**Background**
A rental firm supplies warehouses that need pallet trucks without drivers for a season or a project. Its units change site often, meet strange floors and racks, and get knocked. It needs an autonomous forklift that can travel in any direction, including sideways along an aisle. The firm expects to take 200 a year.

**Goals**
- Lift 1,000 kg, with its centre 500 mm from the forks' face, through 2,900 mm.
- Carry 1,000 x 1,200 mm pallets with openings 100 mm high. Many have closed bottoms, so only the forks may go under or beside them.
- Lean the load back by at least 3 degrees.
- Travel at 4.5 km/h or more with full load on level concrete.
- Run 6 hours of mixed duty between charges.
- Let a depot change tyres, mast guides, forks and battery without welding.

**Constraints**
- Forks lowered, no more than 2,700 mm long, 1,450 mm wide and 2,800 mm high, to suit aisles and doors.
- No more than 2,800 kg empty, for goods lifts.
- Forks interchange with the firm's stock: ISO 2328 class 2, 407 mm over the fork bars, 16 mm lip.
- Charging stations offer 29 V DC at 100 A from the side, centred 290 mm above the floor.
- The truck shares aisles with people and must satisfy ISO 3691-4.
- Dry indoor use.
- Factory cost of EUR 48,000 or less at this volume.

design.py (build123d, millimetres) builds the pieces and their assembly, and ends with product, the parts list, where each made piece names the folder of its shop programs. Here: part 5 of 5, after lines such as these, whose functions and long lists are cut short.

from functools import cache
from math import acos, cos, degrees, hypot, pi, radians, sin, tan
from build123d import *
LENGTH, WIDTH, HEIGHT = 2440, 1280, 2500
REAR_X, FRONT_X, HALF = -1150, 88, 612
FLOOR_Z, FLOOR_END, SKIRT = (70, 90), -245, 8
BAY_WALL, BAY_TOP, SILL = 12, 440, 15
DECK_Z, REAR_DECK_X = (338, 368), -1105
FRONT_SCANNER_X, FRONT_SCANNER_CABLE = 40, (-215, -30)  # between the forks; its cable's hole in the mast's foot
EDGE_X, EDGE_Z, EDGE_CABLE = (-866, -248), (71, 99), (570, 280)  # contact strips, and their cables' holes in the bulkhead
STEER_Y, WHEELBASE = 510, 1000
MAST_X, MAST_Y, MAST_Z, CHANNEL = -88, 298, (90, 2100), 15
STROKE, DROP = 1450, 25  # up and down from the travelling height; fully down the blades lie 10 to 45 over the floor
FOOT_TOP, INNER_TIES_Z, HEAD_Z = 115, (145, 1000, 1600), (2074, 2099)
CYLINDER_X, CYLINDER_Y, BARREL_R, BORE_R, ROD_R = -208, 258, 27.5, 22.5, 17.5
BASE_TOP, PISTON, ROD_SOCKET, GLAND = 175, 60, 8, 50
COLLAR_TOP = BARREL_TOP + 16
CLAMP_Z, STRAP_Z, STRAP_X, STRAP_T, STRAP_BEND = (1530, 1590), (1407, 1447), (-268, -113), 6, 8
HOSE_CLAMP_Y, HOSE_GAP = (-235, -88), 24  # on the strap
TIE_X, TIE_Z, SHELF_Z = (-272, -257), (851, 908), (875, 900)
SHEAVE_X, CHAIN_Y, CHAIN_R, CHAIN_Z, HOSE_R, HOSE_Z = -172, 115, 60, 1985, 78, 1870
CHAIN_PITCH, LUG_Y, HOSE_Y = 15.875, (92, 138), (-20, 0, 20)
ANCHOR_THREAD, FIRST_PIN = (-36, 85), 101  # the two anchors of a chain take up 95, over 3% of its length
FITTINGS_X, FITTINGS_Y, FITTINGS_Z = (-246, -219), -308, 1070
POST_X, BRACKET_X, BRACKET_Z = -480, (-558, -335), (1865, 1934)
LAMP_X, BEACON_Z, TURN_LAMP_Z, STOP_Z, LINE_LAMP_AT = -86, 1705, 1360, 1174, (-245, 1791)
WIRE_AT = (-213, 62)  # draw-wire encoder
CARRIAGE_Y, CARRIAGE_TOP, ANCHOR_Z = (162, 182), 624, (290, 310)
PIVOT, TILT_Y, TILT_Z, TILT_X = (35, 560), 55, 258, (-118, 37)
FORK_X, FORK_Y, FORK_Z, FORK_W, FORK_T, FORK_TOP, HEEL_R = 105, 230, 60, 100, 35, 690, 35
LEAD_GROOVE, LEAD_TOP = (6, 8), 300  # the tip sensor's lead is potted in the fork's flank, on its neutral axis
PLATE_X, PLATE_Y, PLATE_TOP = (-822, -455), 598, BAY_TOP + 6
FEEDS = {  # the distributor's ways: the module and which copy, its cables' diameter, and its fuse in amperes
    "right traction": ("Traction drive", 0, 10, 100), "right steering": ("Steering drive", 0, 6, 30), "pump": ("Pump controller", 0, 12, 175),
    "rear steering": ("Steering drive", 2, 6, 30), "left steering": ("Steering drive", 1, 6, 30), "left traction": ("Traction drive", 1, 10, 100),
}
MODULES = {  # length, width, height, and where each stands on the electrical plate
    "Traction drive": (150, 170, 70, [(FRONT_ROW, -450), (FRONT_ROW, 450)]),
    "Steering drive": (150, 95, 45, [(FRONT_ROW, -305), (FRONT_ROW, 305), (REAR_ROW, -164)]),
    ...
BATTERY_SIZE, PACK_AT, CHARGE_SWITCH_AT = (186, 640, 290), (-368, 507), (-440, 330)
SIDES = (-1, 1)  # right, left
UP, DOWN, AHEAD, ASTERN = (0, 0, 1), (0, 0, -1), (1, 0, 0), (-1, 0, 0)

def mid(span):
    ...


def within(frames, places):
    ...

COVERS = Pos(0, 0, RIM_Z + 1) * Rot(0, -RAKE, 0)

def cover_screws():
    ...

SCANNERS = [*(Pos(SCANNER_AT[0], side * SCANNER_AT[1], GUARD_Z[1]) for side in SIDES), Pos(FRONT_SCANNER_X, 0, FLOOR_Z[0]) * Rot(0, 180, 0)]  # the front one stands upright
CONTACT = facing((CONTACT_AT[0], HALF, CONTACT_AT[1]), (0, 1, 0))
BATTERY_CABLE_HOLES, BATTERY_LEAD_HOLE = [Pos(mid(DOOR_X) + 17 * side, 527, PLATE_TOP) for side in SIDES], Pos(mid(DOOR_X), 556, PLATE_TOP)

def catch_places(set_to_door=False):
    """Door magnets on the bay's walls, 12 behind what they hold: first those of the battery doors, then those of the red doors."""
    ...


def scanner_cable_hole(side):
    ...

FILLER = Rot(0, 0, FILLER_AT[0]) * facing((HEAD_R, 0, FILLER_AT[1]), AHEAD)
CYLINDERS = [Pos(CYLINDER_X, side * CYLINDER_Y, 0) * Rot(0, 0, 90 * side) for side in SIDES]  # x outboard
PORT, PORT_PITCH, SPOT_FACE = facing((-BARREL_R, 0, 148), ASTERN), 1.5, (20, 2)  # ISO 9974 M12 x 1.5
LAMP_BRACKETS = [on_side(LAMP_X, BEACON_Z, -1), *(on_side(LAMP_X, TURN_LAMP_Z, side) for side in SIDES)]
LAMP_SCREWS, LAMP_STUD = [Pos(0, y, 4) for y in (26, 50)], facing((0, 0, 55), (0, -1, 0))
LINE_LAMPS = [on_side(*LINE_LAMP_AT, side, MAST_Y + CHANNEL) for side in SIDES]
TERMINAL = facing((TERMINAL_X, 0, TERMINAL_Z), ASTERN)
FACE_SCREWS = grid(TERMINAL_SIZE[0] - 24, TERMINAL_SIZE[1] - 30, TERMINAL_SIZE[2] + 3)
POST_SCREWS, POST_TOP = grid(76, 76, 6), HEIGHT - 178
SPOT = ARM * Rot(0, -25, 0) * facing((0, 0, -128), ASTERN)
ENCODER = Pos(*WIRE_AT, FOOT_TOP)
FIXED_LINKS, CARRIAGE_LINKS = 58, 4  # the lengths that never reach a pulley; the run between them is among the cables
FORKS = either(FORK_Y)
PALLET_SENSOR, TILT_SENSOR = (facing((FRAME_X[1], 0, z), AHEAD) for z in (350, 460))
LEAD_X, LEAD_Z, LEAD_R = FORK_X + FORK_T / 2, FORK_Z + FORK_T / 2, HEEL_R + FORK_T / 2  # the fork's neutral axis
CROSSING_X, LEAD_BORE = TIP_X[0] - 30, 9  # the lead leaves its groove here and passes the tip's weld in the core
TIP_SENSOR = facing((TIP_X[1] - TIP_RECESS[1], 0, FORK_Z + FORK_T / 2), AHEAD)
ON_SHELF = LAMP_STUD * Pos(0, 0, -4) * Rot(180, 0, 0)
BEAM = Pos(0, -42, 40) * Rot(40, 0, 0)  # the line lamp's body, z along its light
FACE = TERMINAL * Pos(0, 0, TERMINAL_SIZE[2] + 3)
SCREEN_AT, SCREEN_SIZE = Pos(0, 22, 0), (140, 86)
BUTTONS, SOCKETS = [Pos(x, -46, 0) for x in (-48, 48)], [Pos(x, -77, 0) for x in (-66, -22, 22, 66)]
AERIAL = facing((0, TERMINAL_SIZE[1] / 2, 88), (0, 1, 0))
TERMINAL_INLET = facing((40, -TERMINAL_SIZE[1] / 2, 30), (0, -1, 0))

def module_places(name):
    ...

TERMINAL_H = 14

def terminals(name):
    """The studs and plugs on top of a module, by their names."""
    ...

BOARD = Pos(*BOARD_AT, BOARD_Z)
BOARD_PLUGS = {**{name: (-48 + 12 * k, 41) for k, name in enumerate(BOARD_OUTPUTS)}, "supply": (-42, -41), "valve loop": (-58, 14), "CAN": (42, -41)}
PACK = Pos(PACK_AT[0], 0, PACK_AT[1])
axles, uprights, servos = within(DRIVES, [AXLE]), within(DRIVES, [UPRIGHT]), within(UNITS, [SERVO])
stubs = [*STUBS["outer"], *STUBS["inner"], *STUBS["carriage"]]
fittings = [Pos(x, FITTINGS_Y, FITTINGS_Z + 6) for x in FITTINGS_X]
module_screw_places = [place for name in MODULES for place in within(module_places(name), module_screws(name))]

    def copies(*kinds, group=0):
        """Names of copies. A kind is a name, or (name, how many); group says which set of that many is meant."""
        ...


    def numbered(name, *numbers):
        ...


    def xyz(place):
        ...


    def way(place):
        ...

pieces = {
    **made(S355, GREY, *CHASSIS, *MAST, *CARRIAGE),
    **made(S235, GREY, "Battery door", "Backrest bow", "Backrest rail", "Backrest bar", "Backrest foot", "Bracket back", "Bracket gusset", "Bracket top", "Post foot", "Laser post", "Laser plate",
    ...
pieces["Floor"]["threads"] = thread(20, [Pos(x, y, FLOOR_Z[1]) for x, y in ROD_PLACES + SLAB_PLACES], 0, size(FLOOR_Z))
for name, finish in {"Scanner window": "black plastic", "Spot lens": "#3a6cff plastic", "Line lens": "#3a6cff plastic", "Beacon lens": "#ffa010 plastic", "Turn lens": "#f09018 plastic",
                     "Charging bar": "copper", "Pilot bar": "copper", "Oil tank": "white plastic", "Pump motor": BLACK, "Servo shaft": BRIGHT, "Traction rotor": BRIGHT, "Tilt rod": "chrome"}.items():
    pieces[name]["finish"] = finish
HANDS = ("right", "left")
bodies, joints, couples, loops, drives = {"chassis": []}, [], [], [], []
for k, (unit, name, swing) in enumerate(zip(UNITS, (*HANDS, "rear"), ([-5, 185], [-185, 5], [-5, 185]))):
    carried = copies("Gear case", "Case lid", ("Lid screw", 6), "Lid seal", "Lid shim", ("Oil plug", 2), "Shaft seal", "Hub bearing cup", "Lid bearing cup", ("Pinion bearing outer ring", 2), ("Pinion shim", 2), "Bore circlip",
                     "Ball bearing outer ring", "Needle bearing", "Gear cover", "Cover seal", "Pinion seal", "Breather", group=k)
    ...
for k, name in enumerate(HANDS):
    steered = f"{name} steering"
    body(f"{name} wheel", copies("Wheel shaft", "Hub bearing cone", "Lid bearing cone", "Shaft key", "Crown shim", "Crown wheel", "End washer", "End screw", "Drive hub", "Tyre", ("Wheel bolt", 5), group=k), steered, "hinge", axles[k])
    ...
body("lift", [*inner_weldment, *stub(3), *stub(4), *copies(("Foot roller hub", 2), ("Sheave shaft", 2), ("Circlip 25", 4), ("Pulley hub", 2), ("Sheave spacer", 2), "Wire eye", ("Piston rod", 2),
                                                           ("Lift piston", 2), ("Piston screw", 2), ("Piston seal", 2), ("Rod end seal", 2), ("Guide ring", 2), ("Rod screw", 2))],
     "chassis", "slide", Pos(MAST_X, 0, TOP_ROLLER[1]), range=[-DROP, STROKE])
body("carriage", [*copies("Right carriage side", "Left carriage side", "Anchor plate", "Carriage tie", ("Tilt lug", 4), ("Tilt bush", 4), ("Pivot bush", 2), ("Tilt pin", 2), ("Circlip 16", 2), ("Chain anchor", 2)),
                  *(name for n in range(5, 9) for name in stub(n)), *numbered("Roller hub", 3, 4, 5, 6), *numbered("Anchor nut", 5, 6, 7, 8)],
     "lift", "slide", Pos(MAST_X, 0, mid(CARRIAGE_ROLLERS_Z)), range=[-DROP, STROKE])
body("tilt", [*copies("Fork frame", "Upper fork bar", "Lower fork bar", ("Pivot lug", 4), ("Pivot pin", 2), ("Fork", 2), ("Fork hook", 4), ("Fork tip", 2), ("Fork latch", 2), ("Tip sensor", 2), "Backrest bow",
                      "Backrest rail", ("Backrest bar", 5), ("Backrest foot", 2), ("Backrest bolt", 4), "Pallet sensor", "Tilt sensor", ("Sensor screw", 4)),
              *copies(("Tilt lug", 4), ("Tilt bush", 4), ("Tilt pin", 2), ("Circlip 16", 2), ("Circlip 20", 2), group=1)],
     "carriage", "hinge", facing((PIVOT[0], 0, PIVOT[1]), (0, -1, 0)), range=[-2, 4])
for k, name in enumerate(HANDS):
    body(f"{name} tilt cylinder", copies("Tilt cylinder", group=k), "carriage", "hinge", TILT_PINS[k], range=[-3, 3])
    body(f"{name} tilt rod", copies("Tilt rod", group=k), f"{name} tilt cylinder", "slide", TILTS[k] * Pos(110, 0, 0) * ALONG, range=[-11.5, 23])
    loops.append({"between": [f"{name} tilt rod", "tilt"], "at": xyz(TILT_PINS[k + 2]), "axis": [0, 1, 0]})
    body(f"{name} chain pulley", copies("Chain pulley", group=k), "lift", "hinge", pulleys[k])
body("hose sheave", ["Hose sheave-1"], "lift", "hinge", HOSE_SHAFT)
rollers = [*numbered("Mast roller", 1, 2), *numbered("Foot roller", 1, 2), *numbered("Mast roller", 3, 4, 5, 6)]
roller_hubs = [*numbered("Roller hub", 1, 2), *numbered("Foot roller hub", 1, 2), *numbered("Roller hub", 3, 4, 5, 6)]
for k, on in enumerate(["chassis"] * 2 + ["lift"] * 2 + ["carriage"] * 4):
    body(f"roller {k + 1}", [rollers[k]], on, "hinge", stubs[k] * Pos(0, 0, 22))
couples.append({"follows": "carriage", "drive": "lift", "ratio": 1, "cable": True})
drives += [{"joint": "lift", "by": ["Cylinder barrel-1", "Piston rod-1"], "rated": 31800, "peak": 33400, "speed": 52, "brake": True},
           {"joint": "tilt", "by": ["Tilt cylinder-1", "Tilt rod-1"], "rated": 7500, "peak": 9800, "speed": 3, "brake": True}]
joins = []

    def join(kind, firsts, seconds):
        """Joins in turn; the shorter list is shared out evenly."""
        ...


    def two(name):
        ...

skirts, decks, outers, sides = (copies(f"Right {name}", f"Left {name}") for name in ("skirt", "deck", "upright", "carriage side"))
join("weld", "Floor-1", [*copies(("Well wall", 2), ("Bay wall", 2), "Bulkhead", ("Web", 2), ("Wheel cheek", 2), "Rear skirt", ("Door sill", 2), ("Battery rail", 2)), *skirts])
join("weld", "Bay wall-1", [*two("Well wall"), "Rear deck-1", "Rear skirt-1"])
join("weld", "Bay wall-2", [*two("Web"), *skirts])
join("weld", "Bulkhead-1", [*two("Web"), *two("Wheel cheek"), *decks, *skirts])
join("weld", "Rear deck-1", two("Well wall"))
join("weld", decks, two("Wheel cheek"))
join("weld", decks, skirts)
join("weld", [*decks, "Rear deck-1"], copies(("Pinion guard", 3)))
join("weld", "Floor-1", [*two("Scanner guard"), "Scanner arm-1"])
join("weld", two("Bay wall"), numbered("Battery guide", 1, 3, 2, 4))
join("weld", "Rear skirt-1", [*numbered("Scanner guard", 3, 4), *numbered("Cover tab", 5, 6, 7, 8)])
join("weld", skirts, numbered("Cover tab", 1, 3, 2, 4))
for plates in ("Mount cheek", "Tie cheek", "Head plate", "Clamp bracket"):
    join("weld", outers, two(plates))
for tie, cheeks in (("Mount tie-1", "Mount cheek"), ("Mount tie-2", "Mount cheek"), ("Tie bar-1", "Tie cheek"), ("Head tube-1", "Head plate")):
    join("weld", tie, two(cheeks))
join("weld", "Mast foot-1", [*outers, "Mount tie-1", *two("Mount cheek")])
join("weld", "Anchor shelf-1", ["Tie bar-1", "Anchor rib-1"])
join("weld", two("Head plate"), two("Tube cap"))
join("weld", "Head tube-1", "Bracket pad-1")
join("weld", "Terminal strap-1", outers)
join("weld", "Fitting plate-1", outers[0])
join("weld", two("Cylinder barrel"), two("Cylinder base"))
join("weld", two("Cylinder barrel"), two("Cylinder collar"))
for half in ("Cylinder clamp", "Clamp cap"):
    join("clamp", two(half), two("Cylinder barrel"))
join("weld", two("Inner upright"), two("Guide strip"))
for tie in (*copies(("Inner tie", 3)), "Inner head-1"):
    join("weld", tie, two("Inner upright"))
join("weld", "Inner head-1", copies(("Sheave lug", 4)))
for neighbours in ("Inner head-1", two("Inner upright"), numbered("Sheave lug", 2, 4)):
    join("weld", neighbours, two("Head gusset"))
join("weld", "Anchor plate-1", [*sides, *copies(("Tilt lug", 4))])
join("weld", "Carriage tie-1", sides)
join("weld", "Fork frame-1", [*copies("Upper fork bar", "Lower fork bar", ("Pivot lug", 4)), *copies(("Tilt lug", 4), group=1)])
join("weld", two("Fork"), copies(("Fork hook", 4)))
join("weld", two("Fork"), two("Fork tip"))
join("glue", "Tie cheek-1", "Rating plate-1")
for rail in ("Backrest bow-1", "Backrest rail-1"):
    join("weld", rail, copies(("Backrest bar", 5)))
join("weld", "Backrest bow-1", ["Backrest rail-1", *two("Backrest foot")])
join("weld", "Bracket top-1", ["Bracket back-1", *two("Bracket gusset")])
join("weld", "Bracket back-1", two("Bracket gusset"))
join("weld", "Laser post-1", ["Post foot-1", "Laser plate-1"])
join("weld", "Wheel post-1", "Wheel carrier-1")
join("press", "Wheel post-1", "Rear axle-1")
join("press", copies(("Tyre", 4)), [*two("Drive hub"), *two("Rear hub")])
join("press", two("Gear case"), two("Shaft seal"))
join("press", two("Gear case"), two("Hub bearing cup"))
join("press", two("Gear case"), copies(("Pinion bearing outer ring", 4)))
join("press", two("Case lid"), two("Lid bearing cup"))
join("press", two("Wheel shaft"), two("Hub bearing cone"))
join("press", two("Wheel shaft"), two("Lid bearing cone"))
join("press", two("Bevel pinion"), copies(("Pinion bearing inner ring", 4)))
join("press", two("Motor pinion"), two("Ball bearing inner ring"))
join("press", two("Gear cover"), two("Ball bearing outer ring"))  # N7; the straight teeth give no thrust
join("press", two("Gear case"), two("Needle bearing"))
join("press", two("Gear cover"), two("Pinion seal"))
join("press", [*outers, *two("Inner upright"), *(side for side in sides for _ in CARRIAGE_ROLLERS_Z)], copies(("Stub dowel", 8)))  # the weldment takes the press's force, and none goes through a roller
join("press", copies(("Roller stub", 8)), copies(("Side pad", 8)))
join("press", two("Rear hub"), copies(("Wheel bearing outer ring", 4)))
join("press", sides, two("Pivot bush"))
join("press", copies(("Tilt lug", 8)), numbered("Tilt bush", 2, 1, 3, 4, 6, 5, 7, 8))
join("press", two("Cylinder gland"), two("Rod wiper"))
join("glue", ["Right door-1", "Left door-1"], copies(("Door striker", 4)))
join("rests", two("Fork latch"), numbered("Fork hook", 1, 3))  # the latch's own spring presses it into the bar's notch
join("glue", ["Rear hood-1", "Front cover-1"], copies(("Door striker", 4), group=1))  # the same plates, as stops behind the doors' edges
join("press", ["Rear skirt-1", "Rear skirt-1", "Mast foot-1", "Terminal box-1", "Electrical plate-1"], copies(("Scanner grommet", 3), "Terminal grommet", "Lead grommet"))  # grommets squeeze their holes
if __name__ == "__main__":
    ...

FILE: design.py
    join("press", ["Bulkhead-1", "Electrical plate-1"], copies(("Bulkhead grommet", 2), ("Battery grommet", 2)))
    join("press", "Bracket top-1", "Post grommet-1")
    join("press", "Terminal box-1", copies(("Clinch nut", 4)))
    join("glue", skirts, two("Contact strip"))
    join("weld", ["Rear bow-1", "Front bow-1"], copies(("Frame foot", 4)))
    for bow in ("Rear bow-1", "Front bow-1"):
        join("weld", bow, two("Frame rail"))
    join("glue", copies("Front bow", "Rear bow", ("Frame rail", 2)), copies("Seam tape", "Bow tape", ("Rail tape", 2)))
    join("magnet", two("Battery door"), copies(("Door magnet", 4)))
    join("magnet", copies(("Door striker", 4)), copies(("Door magnet", 4), group=1))

    # ------------------------------------------------------------ order of assembly
    RIGHT, LEFT = (0, -1, 0), (0, 1, 0)
    OUTBOARD, INBOARD = (RIGHT, LEFT), (LEFT, RIGHT)

    def put(names, come_from=None, travel=60):
        step = {"put": [names] if isinstance(names, str) else names}
        return step if come_from is None else {**step, "from": xyz(come_from), "travel": travel}

    def each(names, ways, travel=60):
        """One copy a step, each from its own way, or along the z of its own place."""
        return [put(name, way(place) if isinstance(place, Location) else place, travel) for name, place in zip(names, ways)]

    def led(names, *moves):
        return {"put": [names] if isinstance(names, str) else names, "path": [xyz(move) for move in moves]}

    def group(name, steps, come_from, travel):
        return [{"group": name, "steps": steps}, put(f"@{name}", come_from, travel)]

    def drive_unit(k):
        def of(*kinds):
            return copies(*kinds, group=k)
        lower, upper = ([f"Pinion bearing {ring} ring-{2 * k + n}" for ring in ("inner", "outer")] for n in (1, 2))
        # on the bench the ball bearing is pressed onto the motor pinion, and then by its outer ring into the cover; the cover brings the pinion into mesh
        pinion = group(f"motor pinion {k + 1}", [put(of("Motor pinion")), put(of("Ball bearing inner ring", "Ball bearing outer ring"), UP)], DOWN, 50)
        return [put(of("Gear case")), put(of("Needle bearing"), UP, 55), put(of("Hub bearing cone", "Hub bearing cup"), AHEAD, 130), put(of("Shaft seal"), ASTERN, 20), put(of("Wheel shaft"), ASTERN, 140), put(of("Crown shim"), AHEAD, 110),
                led(of("Shaft key"), (0, 0, -9), (110, 0, 0)), put(of("Crown wheel"), AHEAD, 120), put(of("Lid bearing cone", "Lid bearing cup"), AHEAD, 40), put(of("End washer"), AHEAD, 20), put(of("End screw"), AHEAD, 40),
                put(f"Pinion shim-{2 * k + 1}", UP, 115),
                *group(f"pinion shaft {k + 1}", [put(of("Bevel pinion")), put(lower, UP, 110), put(of("Bearing spacer"), UP, 100), put(upper, UP), put(of("Spur washer"), UP, 45), put(of("Spur key"), AHEAD, 10)], UP, 160),
                put(f"Pinion shim-{2 * k + 2}", UP, 55), put(of("Bore circlip"), UP, 55), put(of("Spur wheel"), UP, 95), put(of("Circlip 20"), UP, 25),
                *group(f"gear cover {k + 1}", [put(of("Gear cover")), put(of("Cover seal"), DOWN, 10), *pinion, put(of("Pinion seal", "Breather"), UP, 40)], UP, 60), put(of("Motor key"), AHEAD, 10),
                put(of("Pinion coupling hub"), UP, 30), put(f"Coupling screw-{2 * k + 1}", ASTERN, 15), put(of("Coupling sleeve"), UP, 25),
                *group(f"lid {k + 1}", [put(of("Case lid")), put(of("Lid seal"), ASTERN, 30), put(of("Lid shim"), ASTERN, 25)], AHEAD, 40), put([*of(("Lid screw", 6)), f"Oil plug-{2 * k + 1}"], AHEAD, 30),
                put(f"Oil plug-{2 * k + 2}", way(FILLER), 20), put(of("Slewing gear", "Slewing hub"), UP, 50), put(of(("Ring screw", 7)), UP, 70),
                *group(f"wheel {k + 1}", [put(of("Drive hub")), put(of("Tyre"), ASTERN, 80)], ASTERN, 80), put(of(("Wheel bolt", 5)), ASTERN, 40)]

    def rear_wheel(k, out):
        inner, outer = ([f"Wheel bearing {ring} ring-{2 * k + n}" for ring in ("inner", "outer")] for n in (1, 2))
        steps = [put(f"Rear hub-{k + 1}"), put(f"Tyre-{k + 3}", out, 80), put(inner, -Vector(out), 30), put(f"Hub spacer-{k + 1}", out, 60), put(outer, out, 30)]
        return [*group(f"twin wheel {k + 1}", steps, out, 90), put(f"Axle washer-{k + 1}", out, 15), put(f"Axle screw-{k + 1}", out, 35)]

    def traction_motor(k):
        steps = [put(copies("Traction motor", "Traction rotor", group=k)), put(f"Rotor key-{k + 1}", AHEAD, 10), put(f"Motor coupling hub-{k + 1}", DOWN, 30), put(f"Coupling screw-{2 * k + 2}", ASTERN, 15)]
        return group(f"motor {k + 1}", steps, UP, 80)

    def steering_servo(k):
        steps = [put(copies("Steering servo", "Servo shaft", group=k)), put(f"Pinion key-{k + 1}", AHEAD if k < 2 else ASTERN, 10), put(f"Steering pinion-{k + 1}", DOWN, 35),
                 put(f"End washer-{k + 3}", DOWN, 10), put(f"End screw-{k + 3}", DOWN, 30)]
        return group(f"servo {k + 1}", steps, UP, 80)

    def lift_cylinder(k):
        def of(*kinds):
            return copies(*kinds, group=k)
        rod_steps = [put(of("Lift piston")), put(of("Piston seal"), DOWN, 35), put(of("Guide ring"), UP, 30), put(of("Rod end seal"), UP, 15), put(of("Piston rod"), UP, 15), put(of("Piston screw"), DOWN, 85)]
        steps = [put(of("Cylinder barrel")), put(of("Cylinder base"), DOWN, 15), put(of("Cylinder collar"), UP, 30), *group(f"rod {k + 1}", rod_steps, UP, 1590),
                 put(of("Cylinder gland"), UP, 400), put(of("Rod wiper"), UP, 330), put(of(("Gland screw", 6)), UP, 30)]
        return [*group(f"cylinder {k + 1}", steps, UP, 2000), put(of("Base screw"), DOWN, 40), led(of("Cylinder clamp"), (0, 0, -70), Vector(OUTBOARD[k]) * 60), put(of(("Clamp bolt", 2)), OUTBOARD[k], 30),
                put(of("Clamp cap"), INBOARD[k], 40), put(of(("Cap screw", 4)), INBOARD[k], 45), put(of("Port seal"), INBOARD[k], 10), put(of("Burst valve"), INBOARD[k], 20)]

    def roller(n, come_from=None, travel=10):
        out = way(stubs[n - 1])
        steps = [put(f"Roller stub-{n}"), put([roller_hubs[n - 1], rollers[n - 1]], out, 40), put(f"Circlip 40-{n}", out, 15), put(f"Pad shim-{n}", out, 15), put(f"Side pad-{n}", out, 15)]
        return [*group(f"stub {n}", steps, come_from or out, travel), put(f"Stub dowel-{n}", -Vector(out), 35), put(f"Stub screw-{n}", -Vector(out), 55)]

    def fork(k):
        steps = [put(f"Fork-{k + 1}"), put(copies(("Fork hook", 2), group=k), ASTERN, 10), put(f"Fork tip-{k + 1}", AHEAD, 10), put(f"Tip sensor-{k + 1}", AHEAD, 65)]
        return [{"group": f"fork {k + 1}", "steps": steps}, led(f"@fork {k + 1}", Vector(OUTBOARD[k]) * 135, (0, 0, 15), (80, 0, 0))]

    def tilt_bushes(first):
        return each(numbered("Tilt bush", *range(first, first + 4)), (LEFT, RIGHT, RIGHT, LEFT), 15)

    def tilt_pins(first):
        return [step for k in (0, 1) for step in (led(f"Tilt pin-{first + k}", Vector(INBOARD[k]) * 50, (0, 0, -60)), put(f"Circlip 16-{first + k}", OUTBOARD[k], 10))]

    module_screw_names = copies(("Module screw", len(module_screw_places)))  # the last four hold the charging contactor
    chassis_steps = [
        put("Floor-1"), put(two("Bay wall"), UP), put("Bulkhead-1", UP), put(two("Well wall"), UP, 360), put(two("Web"), UP, 620), put(two("Wheel cheek"), AHEAD), put([*decks, "Rear deck-1"], UP, 340),
        put(two("Battery rail"), UP, 360), *each(copies(("Battery guide", 4)), [UP] * 4, 320), put("Scanner arm-1", DOWN, 10), put([*skirts, "Rear skirt-1"], UP, 400), *each(two("Door sill"), OUTBOARD, 20),
        *each(copies(("Scanner guard", 4)), [(-1, side, 0) for side in SIDES * 2], 150), put(copies(("Cover tab", 8)), UP, 20), put(copies(("Pinion guard", 3)), DOWN, 280),
        *(step for k in (0, 1) for step in group(f"drive unit {k + 1}", drive_unit(k), DOWN, 360)),
        *group("rear unit", [put("Wheel carrier-1"), put("Wheel post-1", DOWN, 10), put("Rear axle-1", ASTERN, 170), put("Axle spacer-1", AHEAD, 90), *rear_wheel(0, ASTERN), *rear_wheel(1, AHEAD),
                             put(copies("Slewing gear", "Slewing hub", group=2), UP, 20), put(copies(("Ring screw", 7), group=2), UP, 70)], DOWN, 360),
        put(copies(("Deck screw", 30)), UP, 55), *traction_motor(0), *traction_motor(1), put(copies(("Motor screw", 8)), UP, 35), *each(two("Grease nipple"), OUTBOARD, 15),
        *steering_servo(0), *steering_servo(1), *steering_servo(2), put(copies(("Servo screw", 12)), UP, 30),
        put(numbered("Low ballast", 1, 2), UP, 360), put(numbered("Low ballast", 3, 4), UP, 210), put("Top ballast-1", UP, 260), put("Top ballast-2", UP, 160),
        put(copies("Middle ballast", ("Side ballast", 2)), UP, 620), put(copies(("Ballast rod", 4)), UP, 530), put(copies(("Ballast washer", 4)), UP, 40), put(copies(("Ballast nut", 4), ("Ballast bolt", 6)), UP, 180),
        led(copies("Valve block", "Oil tank", "Pump motor"), (-5, 0, 0), (0, 0, 460)), put(two("Pack screw"), AHEAD, 40),
        put(two("Bulkhead grommet"), ASTERN, 30), put("Charging contactor-1", UP, 200), put(module_screw_names[-4:], LEFT, 25), put(copies("Charging pad", ("Charging bar", 2), "Pilot bar"), LEFT, 25), put(two("Pad screw"), LEFT, 30),
        led("Battery-1", (0, 0, 2), (0, -1100, 0)), put(copies(("Battery bolt", 4)), UP, 25),
        *each(copies(("Door magnet", 8)), catch_places(), 20), *each(copies(("Catch screw", 16)), [place for place in catch_places() for _ in (0, 1)], 25),
        put("Electrical plate-1", UP, 270), put([*two("Battery grommet"), "Lead grommet-1"], UP, 15), put(copies(*((name, len(MODULES[name][3])) for name in MODULES)), UP, 100),
        put([*module_screw_names[:-4], *copies(("Board spacer", 4))], UP, 20), put("Valve board-1", UP, 20), put(copies(("Board screw", 4)), UP, 15),
        *(put(copies("Safety scanner", "Scanner window", group=k), (-1, side, 0), 120) for k, side in enumerate(SIDES)), put(copies(("Scanner screw", 4)), UP, 25),
        *each(two("Scanner grommet"), map(scanner_cable_hole, SIDES), 12), *each(two("Contact strip"), OUTBOARD, 10)]
    carriage_steps = [
        put("Anchor plate-1"), *each(sides, OUTBOARD, 10), put("Carriage tie-1", UP, 220), put(copies(("Tilt lug", 4)), DOWN, 10), *tilt_bushes(1), *each(two("Pivot bush"), OUTBOARD, 25),
        *(step for n in range(5, 9) for step in roller(n)),
        *(put(copies("Tilt cylinder", "Tilt rod", group=k), DOWN) for k in (0, 1)), *tilt_pins(1),
        *(step for k in (0, 1) for step in group(f"anchor {k + 1}", [put(f"Chain anchor-{k + 1}"), put(f"Anchor nut-{2 * k + 5}", DOWN, 80)], UP, 70)), put(numbered("Anchor nut", 6, 8), DOWN, 30)]
    inner_steps = [
        put(two("Inner upright")), *each(two("Guide strip"), OUTBOARD, 10), put(copies(("Inner tie", 3)), ASTERN, 10), put("Inner head-1", ASTERN), put(copies(("Sheave lug", 4)), DOWN, 10),
        put(two("Head gusset"), ASTERN, 60),
        *(put(copies("Pulley hub", "Chain pulley", group=k), ASTERN, 110) for k in (0, 1)), put(["Hose sheave-1", *two("Sheave spacer")], ASTERN, 130),
        put(two("Sheave shaft"), RIGHT, 300), put(numbered("Circlip 25", 1, 3), RIGHT, 10), put(numbered("Circlip 25", 2, 4), LEFT, 10), put("Wire eye-1", DOWN, 20),
        *roller(3), *roller(4), *group("carriage weldment", carriage_steps, DOWN, 560)]
    mast_steps = [
        put(outers), put("Mast foot-1", ASTERN, 10), put(two("Mount tie"), ASTERN, 10),
        *(step for name in ("Mount cheek", "Tie cheek", "Head plate", "Clamp bracket", "Tube cap") for step in each(two(name), OUTBOARD, 10)),
        put("Tie bar-1", ASTERN), put("Anchor shelf-1", UP, 40), put("Anchor rib-1", UP, 40), put("Head tube-1", UP, 120), put("Bracket pad-1", DOWN, 10), put("Terminal strap-1", ASTERN, 170), put(["Fitting plate-1", "Rating plate-1"], RIGHT, 40),
        put(two("Hose clamp"), UP), put(two("Hose bolt"), ASTERN, 25),
        *lift_cylinder(0), *lift_cylinder(1), put("Height encoder-1", UP, 20), put([*two("Encoder screw"), "Scanner grommet-3"], UP, 20),
        *(step for k in (0, 1) for step in group(f"chain {k + 1}", [put(f"Leaf chain-{k + 1}"), put(f"Anchor nut-{2 * k + 1}", DOWN, 80)], UP, 70)), put(numbered("Anchor nut", 2, 4), DOWN, 40),
        *group("inner mast", inner_steps, UP, 2020), put(two("Rod screw"), UP, 50), *roller(1, UP, 130), *roller(2, UP, 130)]
    fork_steps = [
        put(copies("Safety scanner", "Scanner window", group=2), AHEAD, 100), put(copies(("Scanner screw", 2), group=2), DOWN, 20),
        *group("fork frame weldment", [put("Fork frame-1"), put(copies("Upper fork bar", "Lower fork bar"), AHEAD, 10), put([*copies(("Pivot lug", 4)), *copies(("Tilt lug", 4), group=1)], ASTERN, 10), *tilt_bushes(5)], AHEAD, 80),
        *(step for k in (0, 1) for step in (put(f"Pivot pin-{k + 1}", INBOARD[k], 75), put(f"Circlip 20-{k + 3}", OUTBOARD[k], 10))), *tilt_pins(3),
        put(copies("Pallet sensor", "Tilt sensor"), AHEAD, 10), put(copies(("Sensor screw", 4)), AHEAD, 25),
        *fork(0), *fork(1), put(two("Fork latch"), UP, 55),
        *group("backrest", [put("Backrest bow-1"), put("Backrest rail-1", AHEAD), put(copies(("Backrest bar", 5)), AHEAD), put(two("Backrest foot"), DOWN, 100)], UP, 200), put(copies(("Backrest bolt", 4)), AHEAD, 35)]
    frame_steps = [
        *group("cover frame", [put(copies(("Frame foot", 4))), put(copies("Front bow", "Rear bow"), UP, 20), put(two("Frame rail"), DOWN, 120), put(copies("Seam tape", "Bow tape", ("Rail tape", 2)), UP, 10)], UP, 400),
        put(copies(("Plate screw", 4)), UP, 25)]
    cover_steps = [
        {"group": "front", "steps": [put("Front cover-1"), *each(numbered("Door striker", 7, 8), INBOARD, 10)]}, led("@front", (0, 0, 260), (-350, 0, 0), (0, 0, 300), (-1100, 0, 0)),
        *group("hood", [put("Rear hood-1"), *each(numbered("Door striker", 5, 6), INBOARD, 10)], way(COVERS), 330),
        *each(copies(("Cover screw", 8)), cover_screws(), 20), *each(two("Battery door"), OUTBOARD, 20),
        *(step for k, hand in enumerate(("Right", "Left")) for step in group(f"door {k + 1}", [put(f"{hand} door-1"), put(copies(("Door striker", 2), group=k), INBOARD[k], 10)], OUTBOARD[k], 40))]
    terminal_face = [put("Terminal face-1"), put(["Touch screen-1", "Start button-1", "Emergency stop button-3", *copies(("Service socket", 4))], ASTERN, 50),
                     put([*copies(("Screen screw", 4), ("Socket nut", 4)), *numbered("Button nut", 3, 4)], AHEAD, 50)]
    clinch_nuts = [led(f"Clinch nut-{k + 1}", (6, 0, 0), (0, -0.4 * place.position.Y, 0), (-30, 0, 0)) for k, place in enumerate(within([TERMINAL], FACE_SCREWS))]
    fitting_steps = [
        put(two("Bulkhead fitting"), UP, 80), put(two("Fitting nut"), DOWN, 75),
        *group("head bracket", [put("Bracket top-1"), put("Bracket back-1", DOWN, 10), *each(two("Bracket gusset"), OUTBOARD, 10)], ASTERN, 30), put(copies(("Bracket screw", 4)), ASTERN, 35),
        *group("post", [put("Laser post-1"), put("Post foot-1", DOWN, 10), put("Laser plate-1", UP, 10), put("Navigation laser-1", UP, 10), put(copies(("Laser screw", 4)), DOWN, 25)], UP, 20),
        put(copies(("Post screw", 4)), UP, 20), put("Post grommet-1", DOWN, 25),
        *group("spot", [put("Spot arm-1"), put(copies("Spot lamp", "Spot lens"), way(SPOT), 10), put("Spot screw-1", -Vector(way(SPOT)), 25)], DOWN, 10), put(two("Arm screw"), UP, 20),
        *each(copies(("Lamp bracket", 3)), LAMP_BRACKETS, 10), *each(copies(("Lamp screw", 6)), within(LAMP_BRACKETS, LAMP_SCREWS), 20),
        put(copies("Beacon base", "Beacon lens"), UP, 25), *(put(copies("Turn lamp", "Turn lens", group=k), UP, 25) for k in (0, 1)), put(copies(("Lamp nut", 3)), DOWN, 20),
        *(step for k, out in enumerate(OUTBOARD) for step in (
            *group(f"line lamp {k + 1}", [put(f"Line lamp bracket-{k + 1}"), put(copies("Line lamp", "Line lens", group=k), DOWN, 10), put(copies(("Line lamp screw", 2), group=k), UP, 20)], out, 10),
            put(copies(("Line bracket screw", 4), group=k), out, 20),
            *group(f"stop {k + 1}", [put(f"Stop bracket-{k + 1}"), put(f"Emergency stop button-{k + 1}", out, 50), put(f"Button nut-{k + 1}", INBOARD[k], 50)], out, 10), put(copies(("Stop screw", 4), group=k), out, 20))),
        put(copies(("Terminal spacer", 4)), ASTERN, 10), *group("terminal case", [put("Terminal box-1"), *clinch_nuts], ASTERN, 10),
        put(copies(("Terminal screw", 4)), ASTERN, 45), put("Aerial-1", UP, 20), put(copies("Aerial nut", "Terminal grommet"), DOWN, 20),
        *group("terminal front", terminal_face, ASTERN, 50), put(copies(("Face screw", 4)), ASTERN, 15)]
    order = [*chassis_steps, *group("mast", mast_steps, AHEAD, 400), led(copies(("Mast bolt", 8)), (-45, 0, 0), (0, 0, 500)), *frame_steps, *fork_steps, *fitting_steps, *cover_steps]

    # ------------------------------------------------------------ cables, hoses and chains
    # Power rail: battery 24 V 280 Ah, 280 A and 560 A for 10 s, 70 mm2: slow fuse 250 A, isolator, contactor, the distributor's bus bar, and from there a fuse and a stud for each drive.
    #   Traction motors (85 A, 190 A peak), their brakes and encoders: one traction drive each (fuse 100 A, 25 mm2), by a power and a feedback cable.
    #   Steering servos (20 A, 50 A peak), their brakes and encoders: one steering drive each (fuse 30 A, 6 mm2), by a hybrid cable.
    #   Pump motor (170 A at the relief valve, 100 A with rated load): pump controller (fuse 175 A, 35 mm2). It runs only while the truck stands or creeps, so the peaks don't add.
    # Branch fuses, behind the isolator: charging (125 A, 25 mm2), converter (20 A, 4 mm2), precharge unit (5 A), which fills the drives' capacitors before the contactor closes.
    # Charging rail: 29 V DC 100 A from the station's charger, through the side contact and the charging contactor. That closes only with the pilot made and the battery's consent, so the bars are dead on the road.
    # Logic rail: converter 24 V 12 A: safety controller, navigation computer, router, and the valve board's controller and lamps: beacon, two turn lamps, two line lamps, spot lamp.
    #   CAN runs from the battery's management board through both controllers, charging contactor and drives to the valve board.
    #   Valve rail: 24 V 3.2 A from the valve board, through two contacts in series of the safety controller's relays, and back: lift, two tilt and the proportional lowering solenoid (0.8 A each).
    #     A stop takes it away and the seat valves shut, while the warning lamps stay lit. The board regulates the lowering solenoid's current, and the computer closes the loop by the height encoder.
    #   Safety controller, all on two channels: three stop buttons, two contact strips, three scanners, height encoder and pressure transmitter. It holds the contactor's coil and the precharge relay.
    #     A lead of its own to each drive carries safe torque off, and brings back wheel speed or steering angle; the pump controller's carries its enable.
    #     It picks the scanners' fields by speed and direction: the rear pair covers the tail and both flanks to beyond the load, the front one what lies ahead.
    #     At full speed they reach 3.3 m past truck and load, for a stop by the motors' brakes alone. The drives start and stop at 0.5 m/s2 at most, so that the rear wheels stay down.
    #     A load is carried with the blades 300 up, where the front scanner looks under it. Lower, or with the forks over 500, 0.3 m/s is allowed; with more than 1,100 kg, no travel.
    #   Navigation computer: navigation laser, terminal, and the tilt, pallet and fork tip sensors by the cable over the hose sheave. It levels the forks by the tilt sensor, with the pump creeping.
    # Cable ties hold each run every 200 to the electrical plate, the bulkhead or the mast, and a loop lets the forks be shifted; neither is drawn
    cables = []
    SHEATH, PLUS = "black rubber", "red rubber"

    def cable(d, *way_points, finish=SHEATH):
        """Straight runs between corners, bent at 3.3 diameters where there is room; a body's name holds for the corners after it."""
        on, corners = "chassis", []
        for item in way_points:
            if isinstance(item, str):
                on = item
            else:
                corners.append((on, Vector(item.position if isinstance(item, Location) else item)))
        legs = [b - a for (_, a), (_, b) in zip(corners, corners[1:])]
        through = [(*corners[0], legs[0])]
        for k, ((on, corner), before, after) in enumerate(zip(corners[1:], legs, legs[1:])):
            room = min(before.length * (0.49 if k else 0.95), after.length * (0.49 if k < len(legs) - 2 else 0.95))
            reach = min(3.3 * d * tan(radians(before.get_angle(after) / 2)), room)
            if reach > 0.5:
                through.append((on, corner - before.normalized() * reach, before))
            through.append((on, corner + after.normalized() * reach, after))
        through.append((*corners[-1], legs[-1]))
        cables.append({"d": d, "finish": finish, "through": [[on, xyz(at), xyz(along.normalized())] for on, at, along in through]})

    def stud(name, label, copy=0):
        return (module_places(name)[copy] * terminals(name)[label] * Pos(0, 0, TERMINAL_H)).position

    def safety(label):
        return stud("Safety controller", label)

    def computer(label):
        return stud("Navigation computer", label)

    def distributor(label):
        return stud("Power distributor", label)

    def plug(name):
        return (BOARD * Pos(*BOARD_PLUGS[name], 1.6)).position

    def rise(at, z):
        """From a terminal straight up to that height."""
        return [at, (at.X, at.Y, z)]

    def fall(at, z):
        return rise(at, z)[::-1]

    def bridge(d, start, end, z, finish=SHEATH):
        cable(d, *rise(start, z), *fall(end, z), finish=finish)

    def over_sheave(d, y, z, r, before, after):
        """A strand from the outer mast over a sheave of the inner mast to the carriage."""
        cable(d, *before, (SHEAVE_X - r, y, z - 40))
        rear = cables.pop()["through"][:-1]
        cable(d, "carriage", (SHEAVE_X + r, y, z - 40), *after)
        arc = [["lift", xyz((SHEAVE_X - r * cos(a), y, z + r * sin(a))), xyz((sin(a), 0, cos(a)))] for a in (k * pi / 4 for k in range(5))]
        cables[-1]["through"] = [*rear, *arc, *cables[-1]["through"][1:]]

    for side in SIDES:  # chains and lift hoses
        y, top = side * CHAIN_Y, FIRST_PIN + CHAIN_PITCH / 2
        over_sheave(15, y, CHAIN_Z, CHAIN_R, [(SHEAVE_X - CHAIN_R, y, SHELF_Z[0] + top + FIXED_LINKS * CHAIN_PITCH)], [(SHEAVE_X + CHAIN_R, y, ANCHOR_Z[0] + top + CARRIAGE_LINKS * CHAIN_PITCH)])
        cables[-1]["finish"] = "blackened steel"
        x, port = PACK_AT[0] + 64, CYLINDERS[side > 0] * PORT * Pos(0, 0, 38)
        cable(12, (x, side * 100, PACK_AT[1]), (x, side * 205, PACK_AT[1]), (x, side * 205, 390), (-212, side * 190, 390), (CYLINDER_X, side * 145, 280), (CYLINDER_X, side * 145, port.position.Z), port)
    REAR_STRAND, FRONT_STRAND = SHEAVE_X - HOSE_R, SHEAVE_X + HOSE_R
    for k, (x, side) in enumerate(zip(FITTINGS_X, SIDES)):  # tilt hoses
        valve, y, gap = (PACK * Pos(3 + 30 * k, -96, 75)).position, HOSE_Y[k], -288 + 16 * k
        cable(11, *rise(valve, 765 - 20 * k), (-247, gap, 765 - 20 * k), (-247, gap, 925), (x, FITTINGS_Y, 985), fittings[k] * Pos(0, 0, -70))
        level, corner = mid(STRAP_Z) - side * HOSE_GAP / 2, -290 + 13 * k
        start = [fittings[k] * Pos(0, 0, 70), (x, FITTINGS_Y, 1270 - 95 * k), (REAR_STRAND, corner, 1340 - 85 * k), (REAR_STRAND, corner, level), (REAR_STRAND, y, level)]
        port = -75 + 30 * k
        over_sheave(11, y, HOSE_Z, HOSE_R, start, [(FRONT_STRAND, y, 395), (port, side * 20, 315), f"{HANDS[k]} tilt cylinder", (port, side * 33.3, TILT_Z + 12.5)])
        cable(8, "right tilt cylinder", (-84 + 78 * k, 25 - TILT_Y, TILT_Z), "left tilt cylinder", (-84 + 78 * k, TILT_Y - 25, TILT_Z))
    cable(1, ENCODER * Pos(0, 0, 100), "lift", (*WIRE_AT, HEAD_Z[0] - 20), finish="steel")

    def to_charge_switch(d, start, label, z, reach, finish=SHEATH):
        """From the electrical plate over its front edge, and down to a terminal of the charging contactor."""
        end = stud("Charging contactor", label)
        cable(d, *rise(start, z), (PLATE_X[1] + 20, end.Y + reach, z), (PLATE_X[1] + 20, end.Y + reach, BAY_TOP - 20), end + (0, reach, 0), end, finish=finish)

    # power
    for hole, (end, z, finish) in zip(BATTERY_CABLE_HOLES, ((stud("Main fuse", "in +"), 610, PLUS), (distributor("battery -"), 616, SHEATH))):
        x, y, _ = hole.position
        cable(15, (x, BATTERY_SIZE[1] / 2 + 60, 350), (x, y, 350), (x, y, z), *fall(end, z), finish=finish)
    bridge(15, stud("Main fuse", "out +"), stud("Isolator", "in +"), 585, PLUS)
    bridge(15, stud("Isolator", "out +"), stud("Main contactor", "in +"), 598, PLUS)
    bridge(15, stud("Main contactor", "out +"), distributor("feed +"), 590, PLUS)
    bridge(15, stud("Isolator", "branch +"), stud("Branch fuses", "feed +"), 582, PLUS)
    bridge(4, stud("Branch fuses", "precharge +"), stud("Precharge unit", "in"), 570, PLUS)
    bridge(4, stud("Precharge unit", "out"), distributor("precharge +"), 555, PLUS)
    for d, label, at_pad, finish in ((11, "in +", (0, -11), PLUS), (11, "in -", (0, 11), SHEATH), (4, "pilot", (12, 0), SHEATH)):
        start, end = (CONTACT * Pos(*at_pad, -14)).position, stud("Charging contactor", label)
        cable(d, start, start + (0, -50, 0), end + (0, 50, 0), end, finish=finish)
    to_charge_switch(11, stud("Branch fuses", "charge +"), "out +", 596, 70, PLUS)
    to_charge_switch(11, distributor("charge -"), "out -", 634, 45)
    for n, (name, (drive, copy, d, _)) in enumerate(FEEDS.items()):
        z = (610, 594, 578, 560, 648, 662)[n]
        bridge(d, distributor(f"{name} +"), stud(drive, "supply +", copy), z, PLUS)
        bridge(d, distributor(f"{name} -"), stud(drive, "supply -", copy), z + 13)
        bridge(7, safety(name), stud(drive, "safety", copy), 572 + 8 * n)  # safe torque off
    for k, side in enumerate(SIDES):
        for d, dx, label in ((16, -14, "motor"), (7, 16, "encoder")):
            bridge(d, Vector(dx, side * (STEER_Y - 76), DECK_Z[1] + 118), stud("Traction drive", label, k), 610 + dx / 2)
        socket_at, drive = (servos[k] * Pos(-46, 0, DECK_Z[1] + 200)).position, stud("Steering drive", "motor", k)
        cable(10, socket_at, socket_at + (-80, 0, 0), (-400, side * 380, socket_at.Z), *fall(drive, socket_at.Z))
        post = (PACK * Pos(18 * side, 78, 120)).position
        cable(12, post, (post.X, 150 + 15 * side, post.Z), (-470, 150 + 15 * side, post.Z + 30 + 10 * side), *fall(stud("Pump controller", f"motor {'-+'[k]}"), post.Z + 30 + 10 * side), finish=(SHEATH, PLUS)[k])
    socket_at = (servos[2] * Pos(-46, 0, DECK_Z[1] + 200)).position
    cable(10, socket_at, socket_at + (45, 0, 0), *fall(stud("Steering drive", "motor", 2), socket_at.Z))

    # logic supply, CAN and the stop circuit
    bridge(5, stud("Branch fuses", "converter +"), stud("Converter", "supply +"), 650, PLUS)
    bridge(5, distributor("converter -"), stud("Converter", "supply -"), 545)
    for n, (label, load) in enumerate({"board": plug("supply"), "router": stud("Radio router", "supply"), "safety": safety("supply"), "computer": computer("supply")}.items()):
        bridge(6, stud("Converter", label), load, (535, 545, 558, 580)[n])
    bridge(6, safety("valves"), plug("valve loop"), 590)
    bridge(6, stud("Radio router", "computer"), computer("router"), 640)
    x, y, _ = BATTERY_LEAD_HOLE.position
    cable(6, (x, BATTERY_SIZE[1] / 2 + 60, 350), (x, y, 350), (x, y, 630), *fall(computer("CAN in"), 630))
    bridge(6, computer("CAN out"), safety("CAN in"), 562)
    bus = [FEEDS[name][:2] for name in ("left traction", "left steering", "rear steering", "pump", "right steering", "right traction")]
    to_charge_switch(6, safety("CAN out"), "CAN in", 680, 95)
    to_charge_switch(6, stud(bus[0][0], "CAN in", bus[0][1]), "CAN out", 566, 110)
    for (name, copy), end in zip(bus, [*(stud(name, "CAN in", copy) for name, copy in bus[1:]), plug("CAN")]):
        bridge(6, stud(name, "CAN out", copy), end, 564)
    bridge(5, safety("contactor"), stud("Main contactor", "coil"), 566)
    bridge(4, safety("precharge"), stud("Precharge unit", "relay"), 552)
    for k, side in enumerate(SIDES):
        hole, lead, z = scanner_cable_hole(side), SCANNERS[k] * Pos(52, 0, -32), 610 + 7 * k
        inside = (hole * Pos(0, 0, -32)).position
        cable(5, lead, lead * Pos(25, 0, 0), hole * Pos(0, 0, 30), inside, (inside.X, inside.Y, 470), (-880, side * 578, 470), (-850, side * 572, 480), (-850, side * 568, z), (-840, side * 480, z),
              *fall(safety(f"{HANDS[k]} scanner"), z))
        y, low = side * EDGE_CABLE[0], mid(EDGE_Z)
        cable(4, (EDGE_X[1], side * (HALF + 10), low), (-228, side * (HALF + 10), low), (-228, y, low), (-240, y, EDGE_CABLE[1]), (-330, y, EDGE_CABLE[1]), (-330, y, 560), (-460, side * 390, z + 12),
              *fall(safety(f"{HANDS[k]} strip"), z + 12))
    lead, (x, y) = (SCANNERS[2] * Pos(52, 0, -32)).position, FRONT_SCANNER_CABLE
    cable(5, lead, lead + (-20, 0, 0), (-70, y, FLOOR_Z[0] + 3), (x, y, FLOOR_Z[0] + 3), (x, y, 360), (x, -124, 360), (-250, -165, 360), (-340, -165, 360), (-340, -260, 640), *fall(safety("front scanner"), 640))
    for k, name in enumerate(("lowering valve", "tilt up", "tilt down")):
        coil = PACK * Pos(*((-42, -130, 0), (18, -120, 50), (18, -120, 20))[k])
        cable(5, *rise(plug(name), 606 + 6 * k), (coil.position.X, -190 - 8 * k, 606 + 6 * k), (coil.position.X, -190 - 8 * k, coil.position.Z), coil)
    coil = (PACK * Pos(12, 130, 0)).position
    cable(5, *rise(plug("lift valve"), 660), (-470, 178, 660), (coil.X, 178, 660), (coil.X, 178, coil.Z), coil)
    transmitter = (PACK * Pos(-40, 125, 0)).position
    cable(5, transmitter, transmitter + (0, 110, 0), transmitter + (0, 110, 100), *fall(safety("pressure"), transmitter.Z + 100))
    encoder = (ENCODER * Pos(0, 38, 65)).position
    cable(5, encoder, encoder + (0, 24, 0), (-213, 124, 360), (-250, 165, 360), (-340, 165, 360), (-340, 260, 600), *fall(safety("height"), 600))

    def up_the_mast(start, side, k, z):
        """The k-th cable from the controls over the bulkhead and up the corner between cylinder and upright, as far as z."""
        level, x, y = 712 + 6 * k, -172 - 5.5 * (k % 3), side * (294.5 - 5.5 * (k // 3))
        return [*rise(start, level - 45), (-540, side * 306, level - 45), (-440, side * 306, level), (x, side * 306, level), (x, y, 825), (x, y, z)]

    for k, (side, hand) in enumerate(zip(SIDES, HANDS)):
        y = side * (MAST_Y + 22)
        cable(5, *up_the_mast(safety(f"{hand} stop"), side, 0, STOP_Z - 45), (-165, y, STOP_Z), (LAMP_X - 10.5, y, STOP_Z))
        for n, (name, bracket) in enumerate(((f"{hand} turn lamp", LAMP_BRACKETS[k + 1]), ("beacon", LAMP_BRACKETS[0]))[:2 - k]):
            x, y, z = (bracket * ON_SHELF * Pos(0, 0, -16)).position
            cable(5, *up_the_mast(plug(name), side, 1 + n, z - 75), (-170, y, z - 35), (x, y, z - 35), (x, y, z))
    x, y, z = (LINE_LAMPS[0] * BEAM * Pos(70, 0, 0)).position
    cable(5, *up_the_mast(plug("line lamps"), -1, 3, z - 125), (-172, -318, z - 85), (x + 28, y, z - 45), (x + 28, y, z), (x, y, z))
    x = (LINE_LAMPS[0] * BEAM * Pos(-70, 0, 0)).position.X  # the left lamp is fed on from the right one, by a loop that hangs from the head bracket
    loop = [(x, y, z), (x - 30, y, z), (x - 45, y + 110, z + 5), (BRACKET_X[1] - 65, -90, z + 40), (BRACKET_X[1] - 65, -75, BRACKET_Z[0] - 5)]
    cable(5, *loop, *((px, -py, pz) for px, py, pz in loop[::-1]))
    over = COLLAR_TOP + 30
    cable(5, *up_the_mast(plug("spot lamp"), -1, 4, over), (-270, -289, over), SPOT * Pos(0, -70, 50), SPOT * Pos(0, -27, 50))
    cable(5, *up_the_mast(computer("laser"), 1, 4, over), (-270, 289, over), (POST_X, 0, over), (POST_X, 0, POST_TOP + 8))
    inlet = (TERMINAL * TERMINAL_INLET).position
    for k, (start, d, end) in enumerate(((computer("screen"), 7, FACE * SCREEN_AT * Pos(20, 0, -30)), (safety("terminal stop"), 5, FACE * BUTTONS[1] * Pos(0, 0, -42)),
                                         (safety("start"), 5, FACE * BUTTONS[0] * Pos(0, 0, -42)), (stud("Radio router", "aerial"), 4, TERMINAL * AERIAL * Pos(0, 0, -16)))):
        level, y, (dx, dy) = 740 + 8 * k, -221 - 7 * k, ((4, 4), (-4, -4), (-4, 4), (4, -4))[k]
        last = [(inlet.X + dx, inlet.Y + dy, 1400), end * Pos(0, 0, -20)] if k == 3 else [(inlet.X + dx, inlet.Y + dy, end.position.Z), *([end * Pos(0, 0, -22)] if k == 2 else [])]
        cable(d, *rise(start, level - 65), (-500, y, level - 65), (-330, y, level), (-248, y, level), (-248, y, 960), (inlet.X + dx, inlet.Y + dy, 1150 + 8 * k), *last, end)
    for k, socket_place in enumerate(SOCKETS):
        start, end = FACE * socket_place * Pos(0, 0, -14), FACE * SCREEN_AT * Pos(-36 + 16 * k, -25, -30)
        cable(3, start, start * Pos(0, 0, -44), end * Pos(0, 0, -28), end)
    sensor = PALLET_SENSOR.position + (20, 0, 0)
    over_sheave(9, HOSE_Y[2], HOSE_Z, HOSE_R, [*rise(computer("carriage"), 690), (-500, 232, 690), (-330, 232, 740), (-248, 232, 740), (-248, 232, 1250), (REAR_STRAND, HOSE_Y[2], 1400)],
                [(FRONT_STRAND, HOSE_Y[2], 360), (20, 125, 360), "tilt", (sensor.X + 4, 125, 360), sensor + (0, 20, 10)])
    slope = (TILT_SENSOR * Pos(34, 0, 14)).position
    cable(4, "tilt", slope, slope + (0, 26, 0), (slope.X, slope.Y + 26, sensor.Z + 24), (slope.X, 20, sensor.Z + 24))
    for k, side in enumerate(SIDES):
        flank = side * FORK_Y + FORK_W / 2
        y, r = flank - LEAD_GROOVE[1] / 2, LEAD_R / cos(radians(7.5))
        heel = [(LEAD_X + LEAD_R - r * cos(a), y, LEAD_Z + LEAD_R - r * sin(a)) for a in (radians(7.5 + 15 * n) for n in range(6))]
        cable(4, "tilt", sensor + (-12, side * 20, -15), (sensor.X - 12, flank + 6, sensor.Z - 15), (LEAD_X, flank + 6, LEAD_TOP + 10), (LEAD_X, y, LEAD_TOP - 20), *heel, (CROSSING_X, y, LEAD_Z),
              (CROSSING_X, side * FORK_Y, LEAD_Z), FORKS[k] * TIP_SENSOR * Pos(0, 0, -58))

    LOAD_CENTRE = FORK_X + FORK_T + 500
    straight = {"right steering": 90, "left steering": -90, "rear steering": 90}

    product = {
        "name": "Autonomous omnidirectional counterbalanced forklift AGV, 1 t",
        "yearly": 200,
        "pieces": pieces,
        "bodies": bodies,
        "joins": joins,
        "joints": joints,
        "loops": loops,
        "couples": couples,
        "stops": [{"joint": "carriage", "at": STROKE, "between": ["Left carriage side-1", "Inner head-1"]}],
        "drives": drives,
        "tools": [{"on": fork, "at": [LOAD_CENTRE, side * FORK_Y, FORK_Z + FORK_T], "payload_kg": 500} for fork, side in zip(two("Fork"), SIDES)],  # 1,000 kg on the pair
        "rolls": {"along": [0, 1, 0], "wheels": [["right wheel", "Tyre-1"], ["left wheel", "Tyre-2"], ["rear wheel 1", "Tyre-3"], ["rear wheel 2", "Tyre-4"]]},
        "cables": cables,
        "order": order,
        "show": [{"move": {"roll": 700}, "seconds": 1.2}, {"move": {**straight, "lift": -DROP}, "seconds": 1}, {"move": {"lift": 150, "tilt": 4}, "seconds": 0.8}, {"move": {"lift": 1200}, "seconds": 1.6},
                 {"move": {"tilt": -2}, "seconds": 0.5}, {"move": {"lift": 0, "tilt": 0}, "seconds": 1.5}, {"move": dict.fromkeys(straight, 0), "seconds": 0.8}, {"move": {"roll": 0}, "seconds": 1}],
        "carries": [{"on": two("Fork"), "newtons": 9810}],
        "spec": {"size": [LENGTH, WIDTH, HEIGHT], "grams": 2530000, "volts": 24, "watts": 7800, "run_hours": 6,
                 "loads": [{"in": name, "bar": 130} for name in two("Cylinder barrel")],
                 "flows": [{"of": "hydraulic oil", "bar": 130, "in": xyz(cylinder * PORT * Pos(0, 0, 35)), "out": xyz(cylinder * Pos(0, 0, BASE_TOP - 2)), "bore": 4} for cylinder in CYLINDERS]},
    }
